Subject: Lockable bookcase for chambers, 300 a year

We furnish solicitors' offices and barristers' chambers. Our clients move often and want a barrister bookcase: a lockable bookcase that protects its books from dust and moves house with them. It must sit well beside dark, polished library furniture of about 1910. We expect to sell 300 a year.

It should hold at least 2.2 m of books. Most are A4 volumes, 297 mm high, to be seen through small divided panes. One row is for folios up to 320 mm high and 300 mm deep, hidden from view. Allow 25 kg of books in each row; the doors must still open freely under that load.

It stands against a plastered masonry wall, which we may drill, in heated rooms at 30 to 65% humidity. The space is 1,050 mm wide, 450 mm deep with the doors shut, and 1,550 mm high. Empty, it should weigh no more than 65 kg.

Aisles are narrow. An open door may stand out no more than 100 mm from the front of its own row, and must stay open by itself. It should move with 25 N at most, with one hand on either end.

One turn of one key must secure every door. A locked door should withstand a 150 N pull at any handle.

For narrow stairs it must come apart, without tools, into pieces no more than 500 mm high. Clients have visitors with children, so a forward pull of 200 N at 1.3 m above the floor must not tip it. A broken pane must be replaceable without taking its door frame apart.

The maker should be a normal furniture works: machining, veneering, pressing, upholstery, bending and spray finishing in house, with outside firms for castings, sheet metal, turned parts, plastics, glass and ironmongery.

The designer's answer:

**What the books and the aisle fix**

Two rows inside 1,050 mm cannot hold 2.2 m, so there are three rows. Each is 820 mm between its linings and 754 mm between the heads of its tie screws, which makes 2.26 m in all. I size each floor for 300 N, against the 245 N asked.

The aisle sets the depth of the upper cases. A lifted door that slides back under the deck needs at least 220 mm of slide to stand out no more than 100 mm. Its gear takes 76 mm of the depth, so the case must be at least 296 mm deep; I make it 316. The folio case is 374 mm deep, with 348 mm of level floor.

**Choosing the stack, the doors and the lock**

| Choice | Option | Worked at the limits | Verdict |
|---|---|---|---|
| Sections | Two A4 rows in one case | about 750 mm high, limit 500 | rejected |
| | One row per case | tallest is 436 mm, 446 over its pegs | chosen |
| Doors | Side-hung pair | a leaf stands out about 400 mm | rejected |
| | Sideways sliding | half the row is always covered | rejected |
| | Lift and slide in | stands out 80 mm | chosen |
| Keeping a door square | Long guides | 115 mm guides are on the point of jamming, and need a case 345 mm deep | rejected |
| | Cords and pulleys | must be tensioned and kept so | rejected |
| | Scissors | flat, under the deck | chosen |
| Locking | A lock in each door | three turns of a key | rejected |
| | Cables between cases | unhooked at every move | rejected |
| | Bars that meet end to end | part with the cases | chosen |

From the floor up: a plinth, the deep panelled case, two glazed cases and a cornice. The overall size is 918 x 391 x 1,375 mm.

**A deck that must not sag onto a door**

The decks over the bottom and middle doors each carry the next row. A 22 mm plywood deck 314 mm deep, spanning 838 mm, sags 5 x 300 x 838³ / (384 x 6,000 x 278,600) = 1.4 mm, ignoring the sills and floor that stiffen it.

A door's square top corner sweeps 24.2 mm about a pivot set 25.5 mm below the deck, which leaves 1.3 mm. That is enough at the stiles, beside the supports, but not at mid-span. The top rail therefore has a 2 mm chamfer, which raises its clearance to 2.1 mm. A 15 mm deck would sag 4.3 mm. Using the full 1,050 mm width would bring the sag to about 2.1 mm and use up the clearance.

Mass argues against 22 mm board everywhere. In the case sides and floors it would add 14 litres, about 9 kg, to an estimated 58 kg. The sides are 15 mm, the floors 9 and the backs 6.

**Swinging up, then sliding in**

Each door hangs on two 6 mm pins in acetal plates, joined by a beech slat. The plates glide between runner and deck. Just past level, at 93°, brass angles in the stile tops land on two rollers. On the tall door an extra 10 N at the knobs becomes 10 x 372 / 19.5 = 191 N there, so one brass piece backs the pin and meets the roller, and the wood is not pried between them.

The slide is 240 mm above and 298 mm below. Fully in, the middle of the door lies 66 mm (glazed) or 96 mm (panelled) behind the rollers, so it stays without a catch.

The plates are only 51 mm long. With friction of 0.2 they would jam under any pull more than 51 / 0.4 = 128 mm off centre, and the knobs are at 288 mm. Two steel arms, 600 mm between studs and riveted at their middles, make both ends travel equally.

**One key, three doors**

The lock in the top door throws its bolt 10 mm down onto a 5 mm wire crank across the middle deck. The crank's end arms lower a column of flat steel bars inside the posts. Each bar carries a catch that drops in front of a steel keeper on the stile, so every door is held at both edges. Springs in the base deck lift the columns again.

As dimensioned, the catches enter 8.5 mm. Twist in the wire costs about 1 mm: 14 N x 28.5 mm over 411 mm of wire turns it 0.033 rad. Play and loaded decks take more.

**Holding the stack together**

Dowel pegs locate the sections, but loose cases could be tipped off one another or lifted clear of the lock. Four M4 thumb screws therefore go down through each case's sills into the deck below, from behind the doors, so a locked case cannot be lifted off its neighbour. Countersunk screws would need a key; these have knurled heads, 16 mm wide and 8 mm high, and turn by hand. They take 33 mm off each end of the row.

Free-standing and empty, the bookcase tips at about 569 N x 0.2 m / 1.3 m = 88 N. Two M5 thumb screws with heads of the same size fix the top case to threaded sockets in the wall; screws and sockets come loose with the bookcase. On the rear rail their heads would stop the slat, so they go through two beech blocks glued under it, where they clear the slat by 4 mm. They sit at 1.276 m, 360 mm either side of the centre, so a 200 N pull at 1.3 m, even at one end, puts at most 200 x 1,300 / 1,276 x 819 / 720 = 232 N on one of them. Acting 11 mm below the glue, that bends the joint with 232 x 11 / 3,750 = 0.7 N/mm², which is little for glued beech.

**Materials and processes at 300 a year**

No dies or moulds are justified at this volume.

| Pieces | Material | Process and what it asks |
|---|---|---|
| Case and plinth sides, decks, door panel | mahogany-faced plywood | CNC router; round inside corners |
| Floors, backs, plinth rails | pale-faced plywood | sawn, backs drilled; plain rectangles |
| Cornice top | mahogany-faced plywood | sawn; a plain rectangle |
| Veneer leaves of the door panel | mahogany | cut on the slant and pressed; a stable core |
| Posts, front sills, end mouldings, cornice ends | mahogany | moulded in lengths, crosscut; one constant section |
| Serpentine fronts | mahogany | routed, reeds cut with a disc; hollows at least as wide as the cutter |
| Door frames, glazing bars | mahogany | planed, routed; tenons a third of the thickness |
| Plinth front and corners, linings, cornice rail | mahogany | crosscut, routed |
| Slats, runners, rear rails, wall blocks, rear sills | beech | crosscut or moulded, routed, drilled |
| Pivot plates, rollers | acetal | plates routed from sheet, rollers turned |
| Arms, straps, keepers, deep lock bars | S235 steel | laser cut; flat, no bends |
| Middle and top lock bars | S235 flat, 8 x 4 | sawn, drilled, tapped |
| Crank; return springs | C45 wire; spring steel | bent; coiled |
| Knobs, catch sleeves, arm studs; pivot angles | brass | turned; cut from stock angle |

The door panel has a plywood core, which stays stable through the humidity range. Each glazed door has twelve panes, 119 x 137 x 5 mm, set from behind in sealant that a knife can cut out.

**Bought parts**

Glass, cupboard lock, dowels, inserts, screws, thumb screws, wall sockets, magnets, pivot and roller pins, washers, rivets, felt, rubber buffers and sealant. Two pairs of magnets hold each door on its felt dust strip with about 18 N.

**Order of assembly**

1. Glue up the plinth and its deck; drop in the springs.
2. Glue floor, sills, sides and posts; add runners, linings, the top case's wall blocks and the rear rail.
3. Slide in the lock bars; fit catches and rollers.
4. Build each door, join it to its slat, and lower both into the open case.
5. Fit keepers from behind, then the scissors and the deck. The middle deck also takes the crank and straps.
6. Stack each case, drive its tie screws and fit its back. Set the cornice on last.

**Check against the brief**

| Target | Verdict |
|---|---|
| 1,050 x 450 x 1,550 mm | met: 918 x 391 x 1,375 |
| 65 kg empty | estimated 58 kg; to be weighed |
| 2.2 m of books | met: 3 x 754 mm = 2.26 m |
| A4 and folio rows | met: at least 300 mm and 357 mm clear in height; 348 mm folio depth. The rollers hang lower at the front corners, but beyond the heads of the tie screws, where no book stands. In the top row the wall screws leave 267 mm of depth, for the 210 mm of A4 |
| Doors free under 25 kg a row | met by calculation when new: 1.4 mm sag at 300 N, 2.1 mm clearance. Not shown over years: plywood indoors creeps by about 80%, and 1.4 x 1.8 = 2.5 mm would use up the clearance. How much the sills, floor and rear rail stiffen the deck has to be worked out before release, and the deck made stiffer if they fall short; creep then to be tested |
| Open door within 100 mm, stays open | met: 80 mm |
| 25 N, from either end | estimated 20 N without the sealing strips; to be tested with them |
| One key for all doors | met in layout; catch entry to be tested |
| 150 N pull on a locked door | keeper at 126 N/mm²; whole door to be tested |
| Pieces under 500 mm high | met: 461 mm for the deep case, with 10 mm of pegs on top and the lock bars hanging 15 mm out below |
| Apart without tools | met: tie screws and wall screws turn by hand, through the open doors |
| 200 N at 1.3 m | met only when fixed to the wall, with sockets chosen to suit it |
| Pane replaceable | met, from behind |
| 30 to 65% humidity | plywood cases and panel hardly move. Not shown for the plinth front: 127 mm of solid mahogany moves about 127 x 0.2% x 6 = 1.5 mm as its moisture goes from 6 to 12%, but is glued to plywood sides. It needs a plywood core, or a joint that lets it move |
| Suits dark furniture of about 1910 | drawn in mahogany with small panes and reeded mouldings; the buyer has yet to agree the colour on a sample |
| Protection from dust | missed as drawn: felt seals the sill, but gaps of 2 mm at the sides and 3.5 mm on top stay open. Before release they need soft sealing strips, the top one in front of the door's face, as its swinging edge has only 2.1 - 1.4 = 0.7 mm left under a loaded deck. How that strip is held has to be worked out, as the moulding above it reaches only 5 - 2.5 = 2.5 mm past the door's face at its dips; the strips' drag counts against the 25 N, then dust and pull to be tested |

Other weak spots:

- The catches enter an estimated 6.5 mm empty and 5.5 mm loaded, perhaps 4.6 mm after years under load. They need 3.5 mm.
- The doors must be shut before the key is turned.
- There is no stay. A glazed door let go at the front falls with about 34 N x 0.154 m = 5.2 J. That can hurt fingers on the sill, so before release every door needs a damper that acts only on the way down; its size and place have to be worked out, and tried on both the glazed and the panelled door.
- Taking a door out means lifting off everything above and undoing eight deck screws.
- The cornice only rests on its pegs, and the backs unscrew from behind, so the lock stops hands, not screwdrivers. Whether that is secure enough is a question for the buyer, still open.

The model doesn't yet have the changes needed before release: it lacks the sealing strips, the door dampers and a plinth front that allows for humidity. Of the wall fixing it has the blocks and the holes, but not the screws and sockets.

design.py (build123d, millimetres) builds the pieces and their assembly, and ends with product, the parts list, where each made piece names the folder of its shop programs. Its other words: bodies: what moves as one, the first standing still; joins: how the copies of a body hold; joints: a tree, each at 0 in the pose drawn; holds_by: the pair that keeps a setting, or hand, or load; stops: copies that meet at the end of a range; loops: pins that close a linkage; followers: pushed along until they touch; springs: their two ends; order: each copy with the way it comes from, and how far; show: about six seconds of the product at work; set: formed after fitting; carries: the load of its use; yearly: how many are made in a year; spec: the ratings, loads, sizes and flows of such a product. Part 1 of 2:

FILE: design.py
"""Sectional bookcase: a plinth, a deep panelled case, two glazed cases and a cornice.
Each door swings up and slides in, kept square by scissors; one key locks all three."""
from math import radians, sqrt, tan
from build123d import *

# Cases: a depth runs from the rear face to the face of the door
WIDTH, PLINTH_H, DEEP_H, UPPER_H = 868, 127, 414, 357
DEEP_D, UPPER_D = 374, 316
DECK_T, POST_W, POST_R, POST_PROUD = 22, 24, 10, 8
SIDE_T, FLOOR_T, BACK_T, TOP_T = 15, 9, 6, 12  # plywood
HOUSING, LAP, PLAY = 5, SIDE_T / 2, 0.5  # depth of grooves and of rebates, and running play
FLOOR_TOP, SILL_W, SILL_LEDGE, LINING_W = 22, 19, 8, 22
PEG_D, PEG_IN, PEG_UP, PEG_END = 8, 18, 10, 85  # stacking pegs
DECK_SCREW_END, TIE_SCREW_X, INSERT_L = 55, 385, 10  # a deck is screwed on its sides, and the case above is screwed on it
RAIL_SCREW_X, DECK_PILOT = (-372, -348, 348, 372), (2.8, 25)  # it is screwed on the rear rail too; size and depth of the pilot holes
BACK_SCREW_X, BACK_SCREW_UP, BACK_SCREW_DOWN, WALL_SCREW_X, WALL_HOLE = (-360, 0, 360), 13, 22, 360, 7
JOINT = POST_R - POST_PROUD  # front mouldings and the posts' shoulders end this far behind the door's face
INNER, PEG_X, LINING_T = WIDTH - 2 * SIDE_T, (WIDTH - SIDE_T) / 2, POST_W - SIDE_T
PEG_Y, DECK_SCREW_Y = ((end, UPPER_D - JOINT - end) for end in (PEG_END, DECK_SCREW_END))

# Mouldings: the serpentine is measured forward from the face of the door
REED, REED_DEPTH, BAND_PROUD = 6.8, 2.5, 5
QUIRK = 0.8  # flat between two reeds, as wide as the disc cutter
LOBE, DIP, BOW, DIP_X = POST_PROUD + BAND_PROUD, 5, 17, 350
CORNICE_H, CORNICE_PROUD = 32, 20
LIPPING, TONGUE, TONGUE_L, CORNICE_IN, CORNICE_LEDGE, CORNICE_RAIL_W = 6, 6, 796, 33, 8, 20
PLINTH_W, PLINTH_FACE, FIELD, FASCIA_H = 874, 5, 3, 18
CORNER_W, CORNER_T, CORNER_R, CORNER_TOP_R = 28, 12, 6, 10
PLINTH_T, PLINTH_RAIL_Y = 20, (18, 180)
BAND_X = WIDTH / 2 + BAND_PROUD
CORNICE_X, PLINTH_D = BAND_X - CORNICE_IN, DEEP_D + PLINTH_FACE - PLINTH_T + LAP

# Doors
SIDE_GAP, TOP_GAP, SILL_GAP = 2, 3.5, 1.5
FRAME, BAR, OVOLO, OVOLO_STEP, BEVEL, COLUMNS = 38, 10, 4, 1, 20, 6
DOOR_T, REBATE, TENON, STUB, GROOVE = 18, 3, 14, 6, 8  # thickness and joints
EASE = 2  # chamfer on the top rail, which swings clear of a loaded deck
PANE_T, PANE_RIM, PANEL_T, VENEER = 5, 3, 9, 0.6  # thicknesses
PANE_GAP, SEALANT_H = 1, 8  # sealant round a pane and behind it
GRAIN = 44  # slant of the veneer's grain
KNOB_X, KNOB_Z, KNOB_D, DISH_D, DISH_FLAT = 288, 15, 21, 15, 8
KNOB_L, KNOB_NECK, DISH_DEPTH, KNOB_TAP, KNOB_DRILL = 17, 10, 2, 9, 11  # tapped M4
MAGNET_D, MAGNET_T, MAGNET_X, FELT_W, FELT_T = 10, 4, 330, 5, 2  # two pairs of magnets hold a door on its felt with 18 N
DOOR_W = WIDTH - 2 * POST_W - 2 * SIDE_GAP
GLAZED_H, PANELLED_H = (h - TOP_GAP - SILL_GAP for h in (UPPER_H, DEEP_H))
LAYER, SHOULDER, WEB = DOOR_T / 3, FRAME - REBATE, BAR - 2 * REBATE
LIGHT_W, LIGHT_H = (DOOR_W - 2 * FRAME + BAR) / COLUMNS, (GLAZED_H - 2 * FRAME + BAR) / 2
BAR_X = [(i - COLUMNS / 2) * LIGHT_W for i in range(1, COLUMNS)]
PANEL_W, PANEL_H = (size - 2 * (SHOULDER - GROOVE + 1) for size in (DOOR_W, PANELLED_H))

# Door gear: a door hangs between two acetal plates, which glide on the runners; raised, it rides on two rollers
STEEL, PLATE_R = 2.5, 2  # sheet for arms, straps and keepers, and the radius of its corners
PIN_D, PIN_L, PIN_OUT, PIVOT_IN, PIVOT_DOWN = 6, 28, 10, 10, 22  # ISO 2338 pins
ANGLE_L, ANGLE_BACK, ANGLE_EDGE, ANGLE_T, ANGLE_SCREWS, REBATE_R = 80, 10, 15, 2, (45, 72), 3
WASHER_T = 1.6  # nylon washer for M6
SLAT_AT, SLAT_W, SLAT_L, SLAT_GAP, TIE_W = 35, 20, DOOR_W + 2 * SIDE_GAP, 1, 15
PLATE_T, PLATE_NOSE, PLATE_SCREWS = 8, 4, 15
BUFFER_L, BUFFER_W, BUFFER_T = 28, 6, 2
ROLLER_D, ROLLER_W, ROLLER_BORE, AXLE_D, AXLE_L = 20, 10, 8.2, 8, 30  # ISO 2341 pins
ROLLER_GAP, ROLLER_LOW = 1.5, 1  # a roller stands this far behind the shut door, and this far under the slat's track
SWING = 92.8  # the door's tail lands on the rollers past level
ARM_L, ARM_W, ARM_BELLY, ARM_X, ARM_GAP, ARM_DROP = 600, 14, 28, -290, 0.2, 10
RIVET_D, RIVET_HOLE, STUD_D, STUD_L = 4, 4.2, 6, 13.5
RECESS_L, RELIEF_L, RELIEF_H, SLOT_L, SLOT_W, SLOT_DEPTH = 660, 30, 3, 96, STUD_D + 0.4, STUD_L + 1
RUNNER_DROP = TOP_GAP + PIVOT_DOWN + DOOR_T - PIVOT_IN  # from the deck to the runner, and to the back of the raised door
RUNNER_H, RUNNER_X, PLATE_H = ROLLER_D + 2 * ROLLER_LOW, INNER / 2 - LINING_T, RUNNER_DROP - SLAT_GAP
PLATE_PIN = PLATE_H / 2 - DOOR_T + PIVOT_IN  # the pin's hole lies this far off the plate's middle
ROLLER_IN, ROLLER_DROP = DOOR_T + ROLLER_GAP + ROLLER_D / 2, RUNNER_DROP + RUNNER_H / 2
AXLE_IN = AXLE_L - ROLLER_W - 2 * PLAY - LINING_T - HOUSING  # a roller's pin goes on through the runner into the side
TIE_Y, SLOT_END = BACK_T + TIE_W / 2, ARM_X + ARM_L + 1

# Central lock: the bolt rocks a crank, which lowers a column of three bars inside each post; each bar has a catch for its door
BARREL_D, PLUG_D, KEYWAY_SLANT = 16, 10, 40
LOCK_W, LOCK_H, LOCK_T, LOCK_R, LOCK_PLATE_W, LOCK_PLATE_T, LOCK_SCREW_X = 24, 27, 9, 3, 52, 1.5, 19
BOLT_W, BOLT_T, BOLT_IN, THROW = 12, 3, 14, 10
CRANK_D, CRANK_ARM, LONG_ARM, CRANK_R, CRANK_SLOT, CRANK_DIP = 5, 28, 35, 10, 5.5, 17
STRAP_X, STRAP_L, STRAP_W, STRAP_SCREWS = 400, 34, 14, (12, 24)
LOCK_BAR_W, LOCK_BAR_T, LOCK_TRAVEL, TOP_BAR_L, TOE = 8, 4, 11, 200, 25
HEAD_H, HEAD_COVER, SPIGOT_W, SPIGOT_L = 6, 4, 4.5, 4  # the deep bar's head and foot
CATCH_D, CATCH_BORE, CATCH_L, CATCH_Z, CATCH_CLEAR = 7, 4.2, 14, 70, 1.5  # a sleeve and the head of its M4 screw
KEEPER_W, KEEPER_H, KEEPER_SCREW_IN, KEEPER_SCREWS = 30, 28, 17, 15
SPRING_D, SPRING_WIRE, SPRING_FREE, SPRING_COILS, SPRING_HOLE = 8, 0.7, 36, 10, 9.5
FOOT_HOLE = 12, LOCK_TRAVEL + 1  # size and depth of the counterbore over a spring, which takes the deep bar's foot with all its play
LOCK_BAR_X, LOCK_BAR_IN = (INNER + PLAY + LOCK_BAR_T) / 2, DOOR_T - PLAY - LOCK_BAR_W / 2
KEEPER_Z = CATCH_Z - CATCH_CLEAR - (CATCH_D + KEEPER_H) / 2
BOLT_Y = BOLT_IN - UPPER_D
CRANK_Y, CRANK_DROP = BOLT_Y + CRANK_ARM, CRANK_SLOT - CRANK_D / 2

DEEP_Z = PLINTH_H + DECK_T
MIDDLE_Z = DEEP_Z + DEEP_H + DECK_T
TOP_Z = MIDDLE_Z + UPPER_H + DECK_T
CORNICE_Z = TOP_Z + UPPER_H + DECK_T
CASES = [(DEEP_Z, DEEP_H, DEEP_D), (MIDDLE_Z, UPPER_H, UPPER_D), (TOP_Z, UPPER_H, UPPER_D)]
HANDS = (-1, 1)
MIN, MID, MAX = Align.MIN, Align.CENTER, Align.MAX
UP, DOWN, CUT = (MID, MID, MIN), (MID, MID, MAX), Mode.SUBTRACT


# ---------------------------------------------------------------- sections and outlines
def post_section():
    """A round nose, the shoulder that carries the buffer, a channel for the lock bar, and a rebate for the side."""
    depth = POST_PROUD + DOOR_T
    with BuildSketch() as section:
        Polygon((0, 0), (POST_W, 0), (POST_W, POST_R), (SIDE_T, POST_R), (SIDE_T, depth), (LAP, depth), (LAP, depth - LAP), (0, depth - LAP), align=None)
        fillet(section.vertices().group_by(Axis.Y)[0], POST_R - PLAY)
        with Locations((SIDE_T, depth)):
            Rectangle(LOCK_BAR_T + PLAY, LOCK_BAR_W + 2 * PLAY, align=MAX, mode=CUT)
    return section.sketch


def sill_section():
    """Its ledge carries the floor, and clears the straps of the lock's crank."""
    with BuildSketch() as section:
        Rectangle(SILL_W, FLOOR_TOP, align=MIN)
        with Locations((SILL_W, FLOOR_TOP - FLOOR_T)):
            Rectangle(SILL_LEDGE, FLOOR_T, align=(MIN, MAX))
    return section.sketch


def reed_section():
    with BuildSketch() as section:
        Rectangle(LIPPING, DECK_T, align=(MAX, MIN))
        with Locations((-REED_DEPTH, 0)):
            Rectangle(REED_DEPTH, DECK_T, align=MIN, mode=CUT)
        for z in (0, REED + QUIRK, 2 * (REED + QUIRK)):
            with BuildLine():
                arc = ThreePointArc((-REED_DEPTH, z), (0, z + REED / 2), (-REED_DEPTH, z + REED))
                Line(arc @ 1, arc @ 0)
            make_face()
    return section.sketch


def cornice_section(back=LIPPING):
    """From below: a fillet, a cove, a bead, a large ovolo and a rounded cap."""
    with BuildSketch() as section:
        with BuildLine():
            Polyline((8, CORNICE_H), (-back, CORNICE_H), (-back, 0), (7, 0), (7, 3))
            RadiusArc((7, 3), (13, 9), 8)
            Line((13, 9), (16, 9))
            RadiusArc((16, 9), (16, 14), -2.6)
            Polyline((16, 14), (16, 15), (CORNICE_PROUD, 15))
            RadiusArc((CORNICE_PROUD, 15), (11, 26), -13)
            Polyline((11, 26), (10, 26), (10, CORNICE_H - 2))
            RadiusArc((10, CORNICE_H - 2), (8, CORNICE_H), -2)
        make_face()
        with Locations((CORNICE_LEDGE - CORNICE_IN, CORNICE_H)):
            Rectangle(CORNICE_LEDGE, TOP_T, align=MAX, mode=CUT)  # rebate for the top, in the wide end pieces
    return section.sketch


def frame_section(ease=0):
    with BuildSketch() as section:
        Rectangle(FRAME, DOOR_T - OVOLO_STEP, align=MIN)
        fillet(section.vertices().group_by(Axis.X)[-1].sort_by(Axis.Y)[-1], OVOLO - OVOLO_STEP)
        Rectangle(SHOULDER, DOOR_T, align=MIN)
        if ease:
            chamfer(section.vertices().group_by(Axis.X)[0].sort_by(Axis.Y)[-1], ease)
        with Locations((SHOULDER, 0)):
            Rectangle(REBATE, 2 * LAYER, align=MIN, mode=CUT)
    return section.sketch


def bar_section():
    with BuildSketch() as section:
        with Locations((0, 2 * LAYER)):
            Rectangle(BAR, LAYER, align=(MID, MIN))
        fillet(section.vertices().group_by(Axis.Y)[-1], OVOLO)
        Rectangle(WEB, 2 * LAYER, align=(MID, MIN))
    return section.sketch


def serpentine():
    """Front edge of bands and cornice, from right to left: corner, lobe, dip, bow."""
    lobe, dip, bow = Vector(WIDTH / 2 - POST_R, -LOBE), Vector(DIP_X, -DIP), Vector(0, -BOW)
    right = [Vector(BAND_X, JOINT), lobe, lobe + (dip - lobe) / 3, dip, dip + (bow - dip) / 4]
    points = right + [Vector(-p.X, p.Y) for p in reversed(right)]
    with BuildLine() as edge:
        heading = Vector(0, -1)
        for start, end in zip(points, points[1:]):
            heading = TangentArc(start, end, tangent=heading) % 1
    return edge.wire()


def mitre_notch():
    """Takes the ovolo away where another member's ovolo meets it."""
    with BuildSketch() as notch:
        Polygon((-WEB / 2, 0), (WEB / 2, 0), (BAR / 2, REBATE), (-BAR / 2, REBATE), align=None)
    return notch.sketch


def bore(at, along, d, depth, sink=0):
    """Drills a flat-bottomed hole into the piece in hand, with a countersink if one is given."""
    with Locations(Plane(at, z_dir=along)):
        Cylinder(d / 2, depth, align=UP, mode=CUT)
        if sink:
            Cone(sink / 2, d / 2, (sink - d) / 2, align=UP, mode=CUT)


def turned(*outline):
    with BuildPart() as part:
        with BuildSketch(Plane.XZ):
            Polygon(*outline, align=None)
        revolve(axis=Axis.Z)
    return part.part


def bush(outside, inside, length):
    return turned((inside / 2, 0), (outside / 2, 0), (outside / 2, length), (inside / 2, length))


def moulded(section, length):
    with BuildPart() as strip:
        with BuildSketch(Plane.YZ):
            add(section)
        extrude(amount=length / 2, both=True)
    return strip.part


# ---------------------------------------------------------------- cases
def side_holes(height, hand):
    top = [(y, PEG_D, PEG_IN + 1) for y in PEG_Y] + [(y, *DECK_PILOT) for y in DECK_SCREW_Y]
    foot = [(y, PEG_D + PLAY, PEG_UP + 1) for y in PEG_Y]
    return [((-s * height / 2, y, SIDE_T / 2), (s, 0, 0), d, deep) for s, holes in ((hand, top), (-hand, foot)) for y, d, deep in holes]


def side_grooves(height, hand):
    """For the floor and the runner: middle and width."""
    return [(hand * (height / 2 - FLOOR_TOP + FLOOR_T / 2), FLOOR_T), (hand * (ROLLER_DROP - height / 2), RUNNER_H)]


def make_side(height, depth, hand):
    """Lies with its inner face up, x along its height."""
    with BuildPart() as side:
        Box(height, depth - DOOR_T + LAP, SIDE_T, align=(MID, MIN, MIN))
        with Locations((0, BACK_T - LAP, SIDE_T), (0, depth - DOOR_T, SIDE_T)):
            Box(height, LAP, LAP, align=(MID, MIN, MAX), mode=CUT)  # rebates for back and post
        for x, width in side_grooves(height, hand):
            with Locations((x, 0, SIDE_T)):
                Box(width, depth, HOUSING, align=(MID, MIN, MAX), mode=CUT)
        bore((hand * (ROLLER_DROP - height / 2), depth - ROLLER_IN, SIDE_T), (0, 0, -1), AXLE_D, HOUSING + AXLE_IN)
        for hole in side_holes(height, hand):
            bore(*hole)
    return side.part


def make_post(height):
    return moulded(post_section(), height)


def catch_slot():
    """Two centres and the width; its ends stop the lock bar."""
    return (CATCH_Z - PLAY, LOCK_BAR_IN), (CATCH_Z - LOCK_TRAVEL + PLAY, LOCK_BAR_IN), CATCH_D + 2 * PLAY


def make_lining(height):
    """Boxes the lock bar in, from the sill to the runner. x runs up from the case's foot, y back from the door's face."""
    start, end, width = catch_slot()
    with BuildPart() as lining:
        with BuildSketch():
            with Locations((FLOOR_TOP, JOINT)):
                Rectangle(height - FLOOR_TOP - RUNNER_DROP - RUNNER_H - PLAY, LINING_W, align=MIN)
            SlotCenterPoint((Vector(start) + Vector(end)) / 2, end, width, mode=CUT)
        extrude(amount=LINING_T / 2, both=True)
    return lining.part


def sill_holes(rear):
    ties = [((s * TIE_SCREW_X, SILL_W / 2, FLOOR_TOP), (0, 0, -1), 5, FLOOR_TOP) for s in HANDS]
    if rear:
        return ties + [((x, 0, BACK_SCREW_UP), (0, 1, 0), 2.1, 12) for x in BACK_SCREW_X]
    return ties + [((s * MAGNET_X, 0, FLOOR_TOP / 2), (0, 1, 0), MAGNET_D + 0.1, MAGNET_T) for s in HANDS]


def make_sill(rear):
    with BuildPart() as sill:
        add(moulded(sill_section(), INNER))
        for hole in sill_holes(rear):
            bore(*hole)
    return sill.part


def make_floor(depth):
    return make_board(INNER + 2 * HOUSING, depth - DOOR_T - FELT_T - BACK_T - 2 * SILL_W, FLOOR_T)


def make_runner(depth):
    """Lies with its housed face up; its nose reaches the post's shoulder, under the door's pivot."""
    with BuildPart() as runner:
        with Locations((BACK_T, 0)):
            Box(depth - JOINT - BACK_T, RUNNER_H, LINING_T, align=(MIN, MID, MIN))
            Box(depth - DOOR_T - PLAY - BACK_T, RUNNER_H, LINING_T + HOUSING, align=(MIN, MID, MIN))
        with Locations((depth - ROLLER_IN, 0)):
            Hole(AXLE_D / 2)
    return runner.part


def back_screws(height):
    return [(x, z, 0) for z in (BACK_SCREW_UP, height - BACK_SCREW_DOWN) for x in BACK_SCREW_X]


def back_holes(height, fixed):
    wall = [((s * WALL_SCREW_X, height - ROLLER_DROP, 0), (0, 0, 1), WALL_HOLE, BACK_T) for s in HANDS if fixed]
    return [(place, (0, 0, 1), 3.4, BACK_T, 6.2) for place in back_screws(height)] + wall


def make_back(height, fixed=False):
    """Only the top case is fixed to the wall."""
    with BuildPart() as back:
        Box(INNER + 2 * (LAP - PLAY), height, BACK_T, align=(MID, MIN, MIN))
        for hole in back_holes(height, fixed):
            bore(*hole)
    return back.part


def ties(depth):
    """Where the sills of a case are screwed to the deck below."""
    return [(s * TIE_SCREW_X, y) for s in HANDS for y in (-BACK_T - SILL_W / 2, DOOR_T + FELT_T + SILL_W / 2 - depth)]


def deck_screws():
    """Two into each side, and two into each end of the rear rail, which stops the door and holds the wall blocks."""
    return [(s * PEG_X, -y) for s in HANDS for y in DECK_SCREW_Y] + [(x, -TIE_Y) for x in RAIL_SCREW_X]


def deck_holes(k):
    """Deck k, counted from the plinth's: holes for its pegs and screws, the inserts of the case above, the springs and the straps."""
    pegs = [(s * PEG_X, -y, PEG_D + 0.2, DECK_T) for s in HANDS for y in PEG_Y]
    screws = [(x, y, 4.5, DECK_T, 8.4) for x, y in deck_screws()]
    inserts = [(x, y, 6.5, 15) for x, y in ties(UPPER_D if k else DEEP_D)]
    springs = [(s * LOCK_BAR_X, LOCK_BAR_IN - DEEP_D, *size) for s in HANDS for size in ((SPRING_HOLE, DECK_T), FOOT_HOLE)]
    straps = [(s * STRAP_X, CRANK_Y + y, 2.1, 11) for s in HANDS for y in STRAP_SCREWS]
    return [((x, y, DECK_T), (0, 0, -1), *sizes) for x, y, *sizes in pegs + (inserts + springs, screws + inserts, screws + inserts + straps, screws)[k]]


def lock_bar_slots(depth, deep):
    """Each slot: two centres, width, depth. These reach from the lock bars of a case so deep to the rear of the glazed cases' bars."""
    return [((s * LOCK_BAR_X, LOCK_BAR_IN - LOCK_BAR_W / 2 - depth), (s * LOCK_BAR_X, LOCK_BAR_IN + LOCK_BAR_W / 2 - UPPER_D), 6, deep) for s in HANDS]


def ledge_slots():
    """Cut from below, for the heads of the deep bars; only the part under the posts above goes through."""
    return lock_bar_slots(DEEP_D, DECK_T - HEAD_COVER) + lock_bar_slots(UPPER_D, DECK_T)

def middle_slots():
    """Room for the crank's shaft, loop, arms and bends, the bolt and the lock bars."""
    arms = [((s * LOCK_BAR_X, CRANK_Y), (s * LOCK_BAR_X, CRANK_Y - LONG_ARM + 1), 6, CRANK_DIP) for s in HANDS]
    bends = [((s * inner, CRANK_Y - 4), (s * outer, CRANK_Y - 4), 14, CRANK_R) for s in HANDS for inner, outer in ((CRANK_R, CRANK_R + 4), (LOCK_BAR_X - 6, LOCK_BAR_X - 4))]
    return [((-LOCK_BAR_X, CRANK_Y), (LOCK_BAR_X, CRANK_Y), CRANK_SLOT, CRANK_SLOT),
            ((-BOLT_W / 2, BOLT_Y), (BOLT_W / 2, BOLT_Y), BOLT_T + 2, THROW), *arms, *bends, *lock_bar_slots(UPPER_D, DECK_T),
            ((0, CRANK_Y - CRANK_R - 1), (0, BOLT_Y + CRANK_R + 1), 2 * CRANK_R + CRANK_D + 3, CRANK_DIP)]


def make_deck(depth, holes, slots=(), face=1):
    """The slots are cut from the top (1) or from below (-1)."""
    with BuildPart() as deck:
        Box(2 * (BAND_X - LIPPING), depth - JOINT, DECK_T, align=(MID, MAX, MIN))
        with Locations((0, JOINT - depth, DECK_T / 2)):
            Box(WIDTH, TONGUE + PLAY, TONGUE, align=(MID, MIN, MID), mode=CUT)
        for start, end, width, deep in slots:
            with BuildSketch(Plane.XY.offset(DECK_T * (face > 0))):
                SlotCenterPoint((Vector(start) + Vector(end)) / 2, end, width)
            extrude(amount=-face * deep, mode=CUT)
        for hole in holes:
            bore(*hole)
    return deck.part

def make_front(section, height, tongue_z):
    """A serpentine moulding, with a tongue for the board behind it."""
    path = serpentine()
    with BuildPart() as front:
        with BuildSketch():
            with BuildLine():
                add(path)
                Polyline((BAND_X, JOINT), (BAND_X, SILL_W), (-BAND_X, SILL_W), (-BAND_X, JOINT))
            make_face()
            offset(amount=1 - LIPPING)
            split(bisect_by=Plane.XZ.offset(-JOINT))
        extrude(amount=height)
        with BuildSketch(Plane((BAND_X, JOINT, 0), x_dir=(1, 0, 0), z_dir=(0, -1, 0))):
            add(section)
        sweep(path=path)
        with BuildSketch(Plane.XY.offset(tongue_z)):
            with Locations((0, JOINT)):
                Rectangle(TONGUE_L + 2 * TONGUE, TONGUE, align=(MID, MIN))
            with Locations(*[(s * (TONGUE_L / 2 + TONGUE), JOINT + TONGUE) for s in HANDS]):
                Circle(TONGUE, mode=CUT)  # the cutter's run-out
        extrude(amount=TONGUE)
    return front.part


def make_front_moulding():
    return make_front(reed_section(), DECK_T, (DECK_T - TONGUE) / 2)


def make_end_moulding(depth):
    return moulded(reed_section(), depth - JOINT)


# ---------------------------------------------------------------- cornice and plinth
def make_cornice_front():
    return make_front(cornice_section(), CORNICE_H, CORNICE_H - TOP_T - TONGUE)


def cornice_end_holes():
    return [((y - (UPPER_D - JOINT) / 2, PEG_X - BAND_X, 0), (0, 0, 1), PEG_D + PLAY, PEG_UP + 1) for y in PEG_Y]


def make_cornice_end():
    with BuildPart() as end:
        add(moulded(cornice_section(CORNICE_IN), UPPER_D - JOINT))
        for hole in cornice_end_holes():
            bore(*hole)
    return end.part


def make_board(length, width, thickness):
    with BuildPart() as board:
        Box(length, width, thickness, align=(MID, MAX, MIN))
    return board.part


def make_cornice_top():
    return make_board(2 * (CORNICE_X + CORNICE_LEDGE), UPPER_D - JOINT, TOP_T)


def make_cornice_rail():
    return make_board(2 * CORNICE_X, CORNICE_RAIL_W, CORNICE_H - TOP_T)


def make_plinth_rail():
    return make_board(INNER + 2 * HOUSING, PLINTH_H, SIDE_T)


def plinth_side_holes():
    """In both edges, so that one side serves both hands."""
    return [((s * PLINTH_H / 2, y, SIDE_T / 2), (-s, 0, 0), PEG_D, PEG_IN + 1) for s in HANDS for y in PEG_Y]


def make_plinth_side():
    with BuildPart() as side:
        Box(PLINTH_H, PLINTH_D, SIDE_T, align=(MID, MIN, MIN))
        with Locations(*[(0, y, SIDE_T) for y in PLINTH_RAIL_Y]):
            Box(PLINTH_H, SIDE_T, HOUSING, align=DOWN, mode=CUT)
        for hole in plinth_side_holes():
            bore(*hole)
    return side.part


def make_plinth_front():
    """Lies face up: a raised field between the corners, under a plain fascia."""
    with BuildPart() as front:
        Box(PLINTH_W, PLINTH_H, PLINTH_T, align=(MID, MIN, MAX))
        Box(PLINTH_W - 2 * CORNER_W, PLINTH_H - FASCIA_H, FIELD, align=(MID, MIN, MIN))
        fillet(front.edges().group_by(Axis.Z)[-1].sort_by(Axis.Y)[-1], FIELD - 1)
        with Locations(*[(s * PLINTH_W / 2, 0, -PLINTH_T) for s in HANDS]):
            Box(PLINTH_W - INNER, PLINTH_H, LAP, align=(MID, MIN, MIN), mode=CUT)  # rebates for the sides
    return front.part


def make_plinth_corner():
    with BuildPart() as corner:
        with BuildSketch(Plane.XZ):
            Rectangle(CORNER_W, CORNER_T, align=(MID, MIN))
            fillet(vertices().group_by(Axis.Y)[-1], CORNER_R)
        extrude(amount=-PLINTH_H)
        with BuildSketch(Plane.YZ):
            Rectangle(PLINTH_H, CORNER_T, align=MIN)
            fillet(vertices().group_by(Axis.Y)[-1].sort_by(Axis.X)[-1], CORNER_TOP_R)
        extrude(amount=CORNER_W, both=True, mode=Mode.INTERSECT)
    return corner.part


# ---------------------------------------------------------------- doors: members lie face up, the inner edge toward +y
def frame_member(length, corner, bars, ease=0):
    """Ovolo mitred at both corners; mortised for glazing bars, or else grooved for the panel."""
    with BuildPart() as member:
        add(moulded(frame_section(ease), length))
        with BuildSketch():
            with Locations(*[(x, SHOULDER) for x in (*bars, -corner - WEB / 2, corner + WEB / 2)]):
                add(mitre_notch())
            with Locations(*[(s * (corner + SHOULDER / 2), SHOULDER) for s in HANDS]):
                Rectangle(SHOULDER, REBATE, align=(MID, MIN))
        extrude(amount=DOOR_T, mode=CUT)
        with BuildSketch(Plane.XZ.offset(-SHOULDER)):
            with Locations(*[(x, DOOR_T / 2) for x in bars or [0]]):
                SlotCenterToCenter(WEB if bars else length, LAYER)
        extrude(amount=STUB + PLAY if bars else GROOVE, mode=CUT)
    return member.part


def stile_holes(height, hand):
    edge = [(PIVOT_DOWN, PIN_D, PIN_L - PIN_OUT - ANGLE_T)] + [(down, 1.8, 16) for down in ANGLE_SCREWS]
    keeper = [((hand * (KEEPER_Z + y - SILL_GAP - height / 2), x, 0), (0, 0, 1), 2.1, 14) for (x, y, z), *_ in keeper_holes()]
    return [((hand * (height / 2 - down), ANGLE_T, DOOR_T - PIVOT_IN), (0, 1, 0), d, deep) for down, d, deep in edge] + keeper


def stile_rebates(hand):
    """In the outer edge of the back, for the pivot angle's two flanges and for the catch: from which end, length, width, depth."""
    return [(hand, ANGLE_L, ANGLE_BACK + REBATE_R, ANGLE_T), (hand, ANGLE_L + REBATE_R, ANGLE_T, ANGLE_EDGE),
            (-hand, CATCH_Z + CATCH_D - SILL_GAP, CATCH_D + SIDE_GAP, DOOR_T - LOCK_BAR_IN + CATCH_D / 2 + CATCH_CLEAR)]


def make_stile(height, hand, bars):
    with BuildPart() as stile:
        add(frame_member(height, height / 2 - SHOULDER, bars))
        with BuildSketch(Plane.XZ.offset(-SHOULDER)):
            with Locations(*[(s * height / 2, DOOR_T / 2) for s in HANDS]):
                SlotCenterToCenter(2 * SHOULDER, LAYER)
        extrude(amount=TENON + PLAY, mode=CUT)  # open mortises
        for end, length, width, deep in stile_rebates(hand):
            with BuildSketch():
                with Locations((end * height / 2, width)):
                    RectangleRounded(2 * length, FRAME, REBATE_R, align=(MID, MAX))
            extrude(amount=deep, mode=CUT)
        for hole in stile_holes(height, hand):
            bore(*hole)
    return stile.part


def bottom_rail_holes():
    knobs = [((s * KNOB_X, KNOB_Z, 0), (0, 0, 1), 4.5, DOOR_T, 9.2) for s in HANDS]
    return knobs + [((s * MAGNET_X, FLOOR_TOP / 2 - SILL_GAP, 0), (0, 0, 1), MAGNET_D + 0.1, MAGNET_T) for s in HANDS]


def make_rail(bars, holes=(), ease=0):
    corner = DOOR_W / 2 - SHOULDER
    with BuildPart() as rail:
        add(frame_member(2 * (corner + TENON), corner, bars, ease))
        with Locations(*[(s * (corner + TENON / 2), 0, z) for s in HANDS for z in (0, 2 * LAYER)]):
            Box(TENON, FRAME, LAYER, align=(MID, MIN, MIN), mode=CUT)  # cheeks of the tenons
        for hole in holes:
            bore(*hole)
    return rail.part


def lock_screw_holes():
    return [((s * LOCK_SCREW_X, KNOB_Z, LOCK_PLATE_T), (0, 0, 1), 2.1, 12) for s in HANDS]


def lock_outline(width, play=0):
    with BuildSketch() as outline:
        Rectangle(width + 2 * play, LOCK_H + play, align=(MID, MIN))
        fillet(outline.vertices().group_by(Axis.Y)[-1], LOCK_R + play)
    return outline.sketch


def make_lock_rail():
    with BuildPart() as rail:
        add(make_rail(BAR_X, bottom_rail_holes() + lock_screw_holes()))
        extrude(lock_outline(LOCK_PLATE_W, PLAY), LOCK_PLATE_T, mode=CUT)
        extrude(lock_outline(LOCK_W, PLAY), LOCK_T + PLAY, mode=CUT)
        bore((0, KNOB_Z, 0), (0, 0, 1), BARREL_D + PLAY, DOOR_T)
    return rail.part


def make_glazing_bar(span, crossings, lap_face):
    """Mitred and stub-tenoned at both ends; half-lapped from the front (1) or the back (-1)."""
    corner = span / 2 - SHOULDER
    with BuildPart() as bar:
        add(moulded(bar_section(), 2 * (corner + STUB)))
        with BuildSketch():
            with Locations(*[(x, WEB / 2) for x in (*crossings, -corner - WEB / 2, corner + WEB / 2)]):
                add(mitre_notch())
            mirror(about=Plane.XZ)
        extrude(amount=DOOR_T, mode=CUT)
        with Locations(*[(s * (corner + STUB / 2), 0, z) for s in HANDS for z in (0, 2 * LAYER)]):
            Box(STUB, BAR, LAYER, align=UP, mode=CUT)
        with Locations(*[(x, 0, DOOR_T / 2 + lap_face * DOOR_T / 4) for x in crossings]):
            Box(WEB, BAR, DOOR_T / 2, mode=CUT)
    return bar.part


def make_pane():
    width, height = LIGHT_W - WEB - 2 * PANE_GAP, LIGHT_H - WEB - 2 * PANE_GAP
    with BuildPart() as pane:
        Box(width, height, PANE_RIM, align=UP)
        for z, inset in ((PANE_RIM, 0), (PANE_T, BEVEL)):
            with BuildSketch(Plane.XY.offset(z)):
                Rectangle(width - 2 * inset, height - 2 * inset)
        loft(ruled=True)
    return pane.part


def make_sealant():
    """Beds the pane in its rebate, and is smoothed to a slope behind it."""
    with BuildPart() as sealant:
        Box(LIGHT_W - WEB, LIGHT_H - WEB, 2 * LAYER, align=UP)
        for z, member in ((0, WEB + PANE_GAP), (SEALANT_H, BAR), (2 * LAYER, BAR)):
            with BuildSketch(Plane.XY.offset(z)):
                Rectangle(LIGHT_W - member, LIGHT_H - member)
        loft(ruled=True, mode=CUT)
        add(Pos(0, 0, SEALANT_H) * make_pane(), mode=CUT)
    return sealant.part


def make_door_panel():
    """Its back is rebated, so that core and veneer fill the frame's groove."""
    with BuildPart() as panel:
        Box(PANEL_W, PANEL_H, LAYER - VENEER, align=DOWN)
        Box(DOOR_W - 2 * FRAME, PANELLED_H - 2 * FRAME, PANEL_T, align=DOWN)
    return panel.part


def make_veneer_leaf():
    """A quarter of the panel, cut on the slant from a leaf whose grain runs along x."""
    with BuildPart() as leaf:
        with BuildSketch():
            Rectangle(PANEL_W / 2, PANEL_H / 2, rotation=-GRAIN)
        extrude(amount=VENEER / 2, both=True)
    return leaf.part


def knob_outline():
    """Rose, hollow neck, head and dish, as radius, height and the radius of the arc that leads there."""
    r, rose, neck = KNOB_D / 2, 1.5, KNOB_NECK / 2
    cove = r - 1 - neck
    return [(r - 1, 0), (r - 1, rose), (neck, rose + cove, cove), (r - 1, rose + 2 * cove, cove), (r, rose + 2 * cove + 1, -1),
            (r, KNOB_L - 2), (r - 2, KNOB_L, -2), (DISH_D / 2, KNOB_L), (DISH_FLAT / 2, KNOB_L - DISH_DEPTH, 5)]


def make_knob():
    outline = knob_outline()
    with BuildPart() as knob:
        with BuildSketch(Plane.XZ):
            with BuildLine():
                for start, end in zip(outline, outline[1:]):
                    RadiusArc(start[:2], end[:2], end[2]) if end[2:] else Line(start[:2], end)
                Polyline(outline[-1][:2], (0, KNOB_L - DISH_DEPTH), (0, 0), outline[0])
            make_face()
        revolve(axis=Axis.Z)
        bore((0, 0, 0), (0, 0, 1), 4, KNOB_TAP)
        bore((0, 0, 0), (0, 0, 1), 3.3, KNOB_DRILL)
    return knob.part


# ---------------------------------------------------------------- door gear
def guide_bar(length, width, height, top):
    """Takes one turning and one sliding stud of the scissors. z = 0 is the underside of the deck."""
    with BuildPart() as bar:
        with Locations((0, 0, top)):
            Box(length, width, height, align=DOWN)
        Box(RECESS_L, width, ARM_DROP, align=DOWN, mode=CUT)
        Box(RELIEF_L, width, ARM_DROP + RELIEF_H, align=DOWN, mode=CUT)  # clears the rivet
        with BuildSketch(Plane.XY.offset(-ARM_DROP)):
            with Locations((SLOT_END - SLOT_L / 2, 0)):
                SlotCenterToCenter(SLOT_L, SLOT_W)
            with Locations((ARM_X, 0)):
                Circle(SLOT_W / 2)
        extrude(amount=-SLOT_DEPTH, mode=CUT)
    return bar.part


def slat_holes():
    return [((s * SLAT_L / 2, 0, (z * PLATE_SCREWS - PLATE_H) / 2 - SLAT_GAP), (-s, 0, 0), 2.1, 18) for s in HANDS for z in HANDS]


def make_slat():
    with BuildPart() as slat:
        add(guide_bar(SLAT_L, SLAT_W, PLATE_H - 2 * SLAT_GAP, -2 * SLAT_GAP))
        for hole in slat_holes():
            bore(*hole)
    return slat.part


def rear_rail_holes():
    """For the back's and the deck's screws."""
    deck = [((x, 0, 0), (0, 0, -1), *DECK_PILOT) for x in RAIL_SCREW_X]
    return [((x, TIE_W / 2, -BACK_SCREW_DOWN), (0, -1, 0), 2.1, 12) for x in BACK_SCREW_X] + deck


def make_rear_rail():
    with BuildPart() as rail:
        add(guide_bar(INNER, TIE_W, RUNNER_DROP, 0))
        for hole in rear_rail_holes():
            bore(*hole)
    return rail.part


def make_wall_block():
    """Sits under the top case's rear rail, against a runner. An M5 thumb screw through it fixes the case to the wall against tipping."""
    with BuildPart() as block:
        Box(2 * (RUNNER_X - WALL_SCREW_X), TIE_W, RUNNER_H)
        bore((0, -TIE_W / 2, 0), (0, 1, 0), WALL_HOLE, TIE_W)
    return block.part


def plate_holes():
    screws = [((SLAT_AT + SLAT_W / 2 - PIVOT_IN, s * PLATE_SCREWS / 2, PLATE_T), (0, 0, -1), 3.4, PLATE_T, 6.2) for s in HANDS]
    return [((0, s * PLATE_PIN, PLATE_T), (0, 0, -1), PIN_D + 0.2, PLATE_T) for s in HANDS] + screws


def flat_plate(start, length, width, holes, thickness=STEEL, radius=PLATE_R):
    with BuildPart() as plate:
        with BuildSketch():
            with Locations((start, 0)):
                RectangleRounded(length, width, radius, align=(MIN, MID))
        extrude(amount=thickness)
        for hole in holes:
            bore(*hole)
    return plate.part


def make_pivot_plate():
    """An acetal shoe that glides between runner and deck; it has a pin hole for either hand."""
    nose = JOINT + BUFFER_T
    return flat_plate(nose - PIVOT_IN, SLAT_AT + SLAT_W - nose, PLATE_H, plate_holes(), PLATE_T, PLATE_NOSE)


def angle_holes(hand):
    holes = [(PIVOT_DOWN, PIN_D + 0.05, ANGLE_T)] + [(down, 2.8, ANGLE_T, 5.2) for down in ANGLE_SCREWS]
    return [((-hand * down, 0, DOOR_T - PIVOT_IN), (0, 1, 0), *sizes) for down, *sizes in holes]


def make_pivot_angle(hand):
    """Let into the top of a stile. One flange backs the pin and the other meets the roller, so the wood is not pried between them."""
    with BuildPart() as angle:
        for width, height in ((ANGLE_BACK, ANGLE_T), (ANGLE_T, ANGLE_EDGE)):
            Box(ANGLE_L, width, height, align=(MAX if hand > 0 else MIN, MIN, MIN))
        for hole in angle_holes(hand):
            bore(*hole)
    return angle.part


def make_roller():
    return bush(ROLLER_D, ROLLER_BORE, ROLLER_W)


def make_arm():
    with BuildPart() as arm:
        with BuildSketch():
            SlotCenterToCenter(ARM_L, ARM_W)
            Polygon(*[(s * x, s * y) for s in HANDS for x, y in ((ARM_L / 2, ARM_W / 2), (0, ARM_BELLY / 2), (-ARM_L / 2, ARM_W / 2))], align=None)
            with GridLocations(ARM_L / 2, 0, 3, 1):
                Circle(RIVET_HOLE / 2, mode=CUT)
        extrude(amount=STEEL)
    return arm.part


def make_stud():
    """A shoulder rivet, its spigot peened over the arm."""
    r, spigot = STUD_D / 2, RIVET_D / 2
    return turned((0, -STUD_L), (r, -STUD_L), (r, 0), (spigot, 0), (spigot, STEEL), (r, STEEL), (spigot, STEEL + 1.2), (0, STEEL + 1.2))


# ---------------------------------------------------------------- central lock
def make_crank():
    """A loop under the bolt, and at each end a longer arm between two lock bars."""
    with BuildPart() as crank:
        with BuildLine() as path:
            FilletPolyline((LOCK_BAR_X, -LONG_ARM), (LOCK_BAR_X, 0), (CRANK_R, 0), (CRANK_R, CRANK_R - CRANK_ARM), radius=CRANK_R)
            mirror(about=Plane.YZ)
            ThreePointArc((CRANK_R, CRANK_R - CRANK_ARM), (0, -CRANK_ARM), (-CRANK_R, CRANK_R - CRANK_ARM))
        with BuildSketch(Plane.XZ.offset(LONG_ARM)):
            with Locations((LOCK_BAR_X, 0)):
                Circle(CRANK_D / 2)
        sweep(path=path.wire())
    return crank.part


def strap_holes():
    return [((x, 0, STEEL), (0, 0, -1), 3.4, STEEL, 6.2) for x in STRAP_SCREWS]


def make_strap():
    """Reaches over the crank from behind, and keeps it in its groove."""
    return flat_plate(-CRANK_D / 2, STRAP_L, STRAP_W, strap_holes())


def lock_bar_outline(k):
    """The bar of case k, counted from below; x runs up from the case's foot, y to the rear."""
    w, spigot, reach, top = LOCK_BAR_W / 2, SPIGOT_W / 2, DEEP_D - UPPER_D, CASES[k][1] + DECK_T
    head, wire = top - HEAD_COVER - PLAY, CRANK_D - CRANK_SLOT
    return [
        # stands on the spring; its head reaches back inside the ledge, under the next bar
        [(0, -w), (head, -w), (head, reach - w), (top, reach - w), (top, reach + w), (head - HEAD_H, reach + w), (head - HEAD_H, w),
         (0, w), (0, spigot), (-SPIGOT_L, spigot), (-SPIGOT_L, -spigot), (0, -spigot)],
        # reaches up to the crank
        [(0, -w), (top - CRANK_SLOT, -w), (top - CRANK_SLOT, w), (0, w)],
        # rides on the crank with its toe, and follows it down by its weight
        [(wire, -w), (wire + TOP_BAR_L, -w), (wire + TOP_BAR_L, w), (wire + LOCK_BAR_W * tan(radians(TOE)), w)]][k]


def make_lock_bar(k):
    with BuildPart() as bar:
        with BuildSketch():
            Polygon(*lock_bar_outline(k), align=None)
            with Locations((CATCH_Z, 0)):
                Circle(4 / 2, mode=CUT)  # M4
        extrude(amount=LOCK_BAR_T / 2, both=True)
    return bar.part


def make_catch_sleeve():
    return bush(CATCH_D, CATCH_BORE, CATCH_L)


def keeper_holes():
    return [((KEEPER_SCREW_IN, s * KEEPER_SCREWS / 2, STEEL), (0, 0, -1), 3.4, STEEL, 6.2) for s in HANDS]

def make_keeper():
    """Covers part of the rebate in the stile's back, just below the raised catch; the catch drops in front of it."""
    return flat_plate(0, KEEPER_W, KEEPER_H, keeper_holes())


def make_spring():  # a coil, drawn as a tube of its fitted length
    return bush(SPRING_D, SPRING_D - 2 * SPRING_WIRE, DECK_T)


# ---------------------------------------------------------------- bought parts
def make_lock_case():
    with BuildPart() as case:
        extrude(lock_outline(LOCK_PLATE_W), LOCK_PLATE_T)
        extrude(lock_outline(LOCK_W), LOCK_T)
        with Locations((0, KNOB_Z, 0)):
            Cylinder(BARREL_D / 2, DOOR_T + 1.5, align=UP)
        chamfer(case.edges().group_by(Axis.Z)[-1], 1)
        bore((0, KNOB_Z, LOCK_T), (0, 0, 1), PLUG_D + 0.2, DOOR_T)
        with Locations((0, 0, DOOR_T - BOLT_IN)):
            Box(BOLT_W + 0.2, LOCK_H - 3, BOLT_T + 0.2, align=(MID, MIN, MID), mode=CUT)
        for s in HANDS:
            bore((s * LOCK_SCREW_X, KNOB_Z, 0), (0, 0, 1), 3.2, LOCK_PLATE_T, 6)
    return case.part


def make_lock_bolt():
    with BuildPart() as bolt:
        with Locations((0, 0, DOOR_T - BOLT_IN)):
            Box(BOLT_W, LOCK_H - 3, BOLT_T, align=(MID, MIN, MID))
    return bolt.part


def make_lock_plug():
    with BuildPart() as plug:
        with Locations((0, KNOB_Z, DOOR_T + 1)):
            Cylinder(PLUG_D / 2, DOOR_T + 1 - LOCK_T, align=DOWN)
            Box(1.8, 7, 8, rotation=(0, 0, KEYWAY_SLANT), align=DOWN, mode=CUT)
    return plug.part


def make_wood_screw(d, length):
    return turned((0, 0), (d, 0), (d / 2, -d / 2), (d / 2, 1.2 * d - length), (0.1, -length), (0, -length))


def make_countersunk_screw(length):  # ISO 10642 M4
    return turned((0, 0), (4.48, 0), (2, -2.48), (2, -length), (0, -length))

def make_catch_screw():  # ISO 4762 M4
    return turned((0, 4), (3.15, 4), (3.5, 3.6), (3.5, 0), (2, 0), (2, -CATCH_L - LOCK_BAR_T), (0, -CATCH_L - LOCK_BAR_T))


def make_thumb_screw():  # M4 x 30, with a knurled head
    return turned((0, 8), (8, 8), (8, 0), (2, 0), (2, -30), (0, -30))


def make_insert():  # M4 inside, a wood thread outside
    return bush(8, 4, INSERT_L)


def make_pin(d, length, lead):
    return turned((0, 0), (d / 2 - lead, 0), (d / 2, lead), (d / 2, length - lead), (d / 2 - lead, length), (0, length))


def make_roller_pin():
    return turned((0, 3), (6, 3), (7, 2), (7, 0), (AXLE_D / 2, 0), (AXLE_D / 2, 2 - AXLE_L), (AXLE_D / 2 - 0.8, -AXLE_L), (0, -AXLE_L))


def make_washer():
    return bush(12, 6.4, WASHER_T)


def make_rivet():
    grip, r = 2 * STEEL + ARM_GAP, RIVET_D / 2
    return turned((0, 2.4), (2.4, 1.7), (3.5, 0), (r, 0), (r, -grip), (3.5, -grip), (2.4, -1.7 - grip), (0, -2.4 - grip))


# ---------------------------------------------------------------- places
def at(origin, x_dir=(1, 0, 0), z_dir=(0, 0, 1)):
    return Plane(origin, x_dir=x_dir, z_dir=z_dir).location


def sides_at(z, height):
    return [at((s * WIDTH / 2, 0, z + height / 2), (0, 0, -s), (-s, 0, 0)) for s in HANDS]


def posts_at(z, height, depth):
    return [at((s * WIDTH / 2, -depth - POST_PROUD, z + height / 2), (0, 0, -s), (0, 1, 0)) for s in HANDS]


def runners_at(z, height):
    return [at((s * RUNNER_X, 0, z + height - ROLLER_DROP), (0, -1, 0), (s, 0, 0)) for s in HANDS]


def roller_at(hand, z, height, depth):
    return Vector(hand * (RUNNER_X - PLAY), ROLLER_IN - depth, z + height - ROLLER_DROP)


def uprights_at(x, y, z):
    """Lock bars and linings stand the same way round at both sides."""
    return [at((s * x, y, z), (0, 0, 1), (-1, 0, 0)) for s in HANDS]


def ends_at(z, depth):
    return [at((s * BAND_X, (JOINT - depth) / 2, z), (0, -s, 0)) for s in HANDS]


def door_at(z, height, depth):
    """The middle of the door's back, z toward the user."""
    return Pos(0, DOOR_T - depth, z + (height - TOP_GAP + SILL_GAP) / 2) * Rot(90, 0, 0)


def member_at(case, turn):
    """A door's bottom rail (0), right stile (90), top rail (180) or left stile (270)."""
    across = DOOR_W if turn % 180 else case[1] - TOP_GAP - SILL_GAP
    return door_at(*case) * Rot(0, 0, turn) * Pos(0, -across / 2)


def pivot_at(z, height, depth):
    return Vector(0, PIVOT_IN - depth, z + height - TOP_GAP - PIVOT_DOWN)


def studs_at(z, height, depth):
    """Corners of the scissors' rectangle: rear left, front right, front left, rear right."""
    rear, front = -TIE_Y, SLAT_AT + SLAT_W / 2 - depth
    right = ARM_X + sqrt(ARM_L**2 - (rear - front) ** 2)
    return [Vector(x, y, z + height - ARM_DROP) for x, y in ((ARM_X, rear), (right, front), (ARM_X, front), (right, rear))]


def arms_at(*case):
    a, b, c, d = studs_at(*case)
    return [at((a + b) / 2, b - a), Pos(0, 0, STEEL + ARM_GAP) * at((c + d) / 2, d - c)]


def stroke(depth):
    return depth - BACK_T - TIE_W - SLAT_AT - SLAT_W


if __name__ == "__main__":
    deep, middle, top = CASES
    upper = [middle, top]
    decks = [(PLINTH_H, DEEP_D)] + [(z + h, d) for z, h, d in CASES]
    lights = [door_at(*c) * Pos((i + 0.5 - COLUMNS / 2) * LIGHT_W, s * LIGHT_H / 2) for c in upper for s in HANDS for i in range(COLUMNS)]
    knobs = [member_at(c, 0) * Pos(s * KNOB_X, KNOB_Z) for c in CASES for s in HANDS]
    pivots = [at(pivot_at(*c) + (s * DOOR_W / 2, 0, 0), (0, 1, 0), (s, 0, 0)) for c in CASES for s in HANDS]
    plates = [p * Pos(0, s * PLATE_PIN, SIDE_GAP) for p, s in zip(pivots, 3 * HANDS)]
    backs = [Pos(0, 0, z) * Rot(90, 0, 0) for z, h, d in CASES]
    arms = [p for c in CASES for p in arms_at(*c)]
    leaves = [Rot(90 - 90 * v, 90 + 90 * u, 0) * Pos(-PANEL_W / 4, PANEL_H / 4) * Rot(0, 0, GRAIN) for u in HANDS for v in HANDS]
    plinth_face, lock, flip = Pos(0, -DEEP_D - PLINTH_FACE) * Rot(90, 0, 0), member_at(top, 0), Rot(180, 0, 0)
    straps = [Pos(s * STRAP_X, CRANK_Y, TOP_Z) * Rot(0, 0, 90) for s in HANDS]
    keepers = [at((s * DOOR_W / 2, DOOR_T - d, z + KEEPER_Z), (-s, 0, 0), (0, 1, 0)) for z, h, d in CASES for s in HANDS]
    lock_bars = [uprights_at(LOCK_BAR_X, LOCK_BAR_IN - d, z) for z, h, d in CASES]
    linings = [p for z, h, d in CASES for p in uprights_at(RUNNER_X + LINING_T / 2, -d, z)]
    catches = [at((s * (LOCK_BAR_X - LOCK_BAR_T / 2), LOCK_BAR_IN - d, z + CATCH_Z), (0, 1, 0), (-s, 0, 0)) for z, h, d in CASES for s in HANDS]
    rollers = [at(roller_at(s, *c), (0, 1, 0), (-s, 0, 0)) for c in CASES for s in HANDS]
    angles = {s: [member_at(c, 90 * s) * Pos(s * (c[1] - TOP_GAP - SILL_GAP) / 2, 0) for c in CASES] for s in HANDS}
    sides = {s: [sides_at(z, h)[s > 0] for z, h, d in CASES] for s in HANDS}
    sills = [Pos(0, DOOR_T + FELT_T - d, z) for z, h, d in CASES]
    inserts = [Pos(x, y, z) for z, h, d in CASES for x, y in ties(d)]
    magnets = [at((s * MAGNET_X, DOOR_T + y - d, z + FLOOR_TOP / 2), z_dir=(0, 1, 0)) for z, h, d in CASES for y in (FELT_T, -MAGNET_T) for s in HANDS]
    buffers = [Pos(s * (INNER / 2 - PLAY - BUFFER_W / 2), JOINT + BUFFER_T - d, z + h - (RUNNER_DROP + BUFFER_L) / 2) for z, h, d in CASES for s in HANDS]

    def copies(piece, places):
        return [place * piece for place in places]

    assembly = Compound(children=[
        plinth_face * make_plinth_front(),  # Plinth front
        *copies(make_plinth_corner(), [plinth_face * Pos(s * (PLINTH_W - CORNER_W) / 2, 0) for s in HANDS]),  # Plinth corner
        *copies(make_plinth_side(), sides_at(0, PLINTH_H)),  # Plinth side
        *copies(make_plinth_rail(), [Pos(0, -y - SIDE_T / 2) * Rot(-90, 0, 0) for y in PLINTH_RAIL_Y]),  # Plinth rail
        Pos(0, 0, PLINTH_H) * make_deck(DEEP_D, deck_holes(0)),  # Base deck
        Pos(0, 0, MIDDLE_Z - DECK_T) * make_deck(DEEP_D, deck_holes(1), ledge_slots(), -1),  # Ledge deck
        Pos(0, 0, TOP_Z - DECK_T) * make_deck(UPPER_D, deck_holes(2), middle_slots()),  # Middle deck
        Pos(0, 0, CORNICE_Z - DECK_T) * make_deck(UPPER_D, deck_holes(3)),  # Top deck
        *copies(make_front_moulding(), [Pos(0, -d, z) for z, d in decks]),  # Front moulding
        *copies(make_end_moulding(DEEP_D), [p for deck in decks[:2] for p in ends_at(*deck)]),  # Deep end moulding
        *copies(make_end_moulding(UPPER_D), [p for deck in decks[2:] for p in ends_at(*deck)]),  # End moulding
        *copies(make_pin(PEG_D, PEG_IN + DECK_T + PEG_UP, 1), [Pos(s * PEG_X, -y, z - PEG_IN) for z, d in decks for s in HANDS for y in PEG_Y]),  # Stacking peg
        *copies(make_wood_screw(4, 45), [Pos(x, y, z + DECK_T - 0.2) for z, d in decks[1:] for x, y in deck_screws()]),  # Deck screw
        *copies(make_insert(), [p * Pos(0, 0, -INSERT_L) for p in inserts]),  # Tie insert
        *copies(make_thumb_screw(), [p * Pos(0, 0, FLOOR_TOP) for p in inserts]),  # Tie screw
        Pos(0, -UPPER_D, CORNICE_Z) * make_cornice_front(),  # Cornice front
        *copies(make_cornice_end(), ends_at(CORNICE_Z, UPPER_D)),  # Cornice end
        Pos(0, 0, CORNICE_Z) * make_cornice_rail(),  # Cornice rail
        Pos(0, 0, CORNICE_Z + CORNICE_H - TOP_T) * make_cornice_top(),  # Cornice top
        sides[-1][0] * make_side(DEEP_H, DEEP_D, -1),  # Deep left side
        sides[1][0] * make_side(DEEP_H, DEEP_D, 1),  # Deep right side
        *copies(make_side(UPPER_H, UPPER_D, -1), sides[-1][1:]),  # Left side
        *copies(make_side(UPPER_H, UPPER_D, 1), sides[1][1:]),  # Right side
        *copies(make_post(DEEP_H), posts_at(*deep)),  # Deep post
        *copies(make_post(UPPER_H), [p for c in upper for p in posts_at(*c)]),  # Post
        *copies(make_lining(DEEP_H), linings[:2]),  # Deep lining
        *copies(make_lining(UPPER_H), linings[2:]),  # Lining
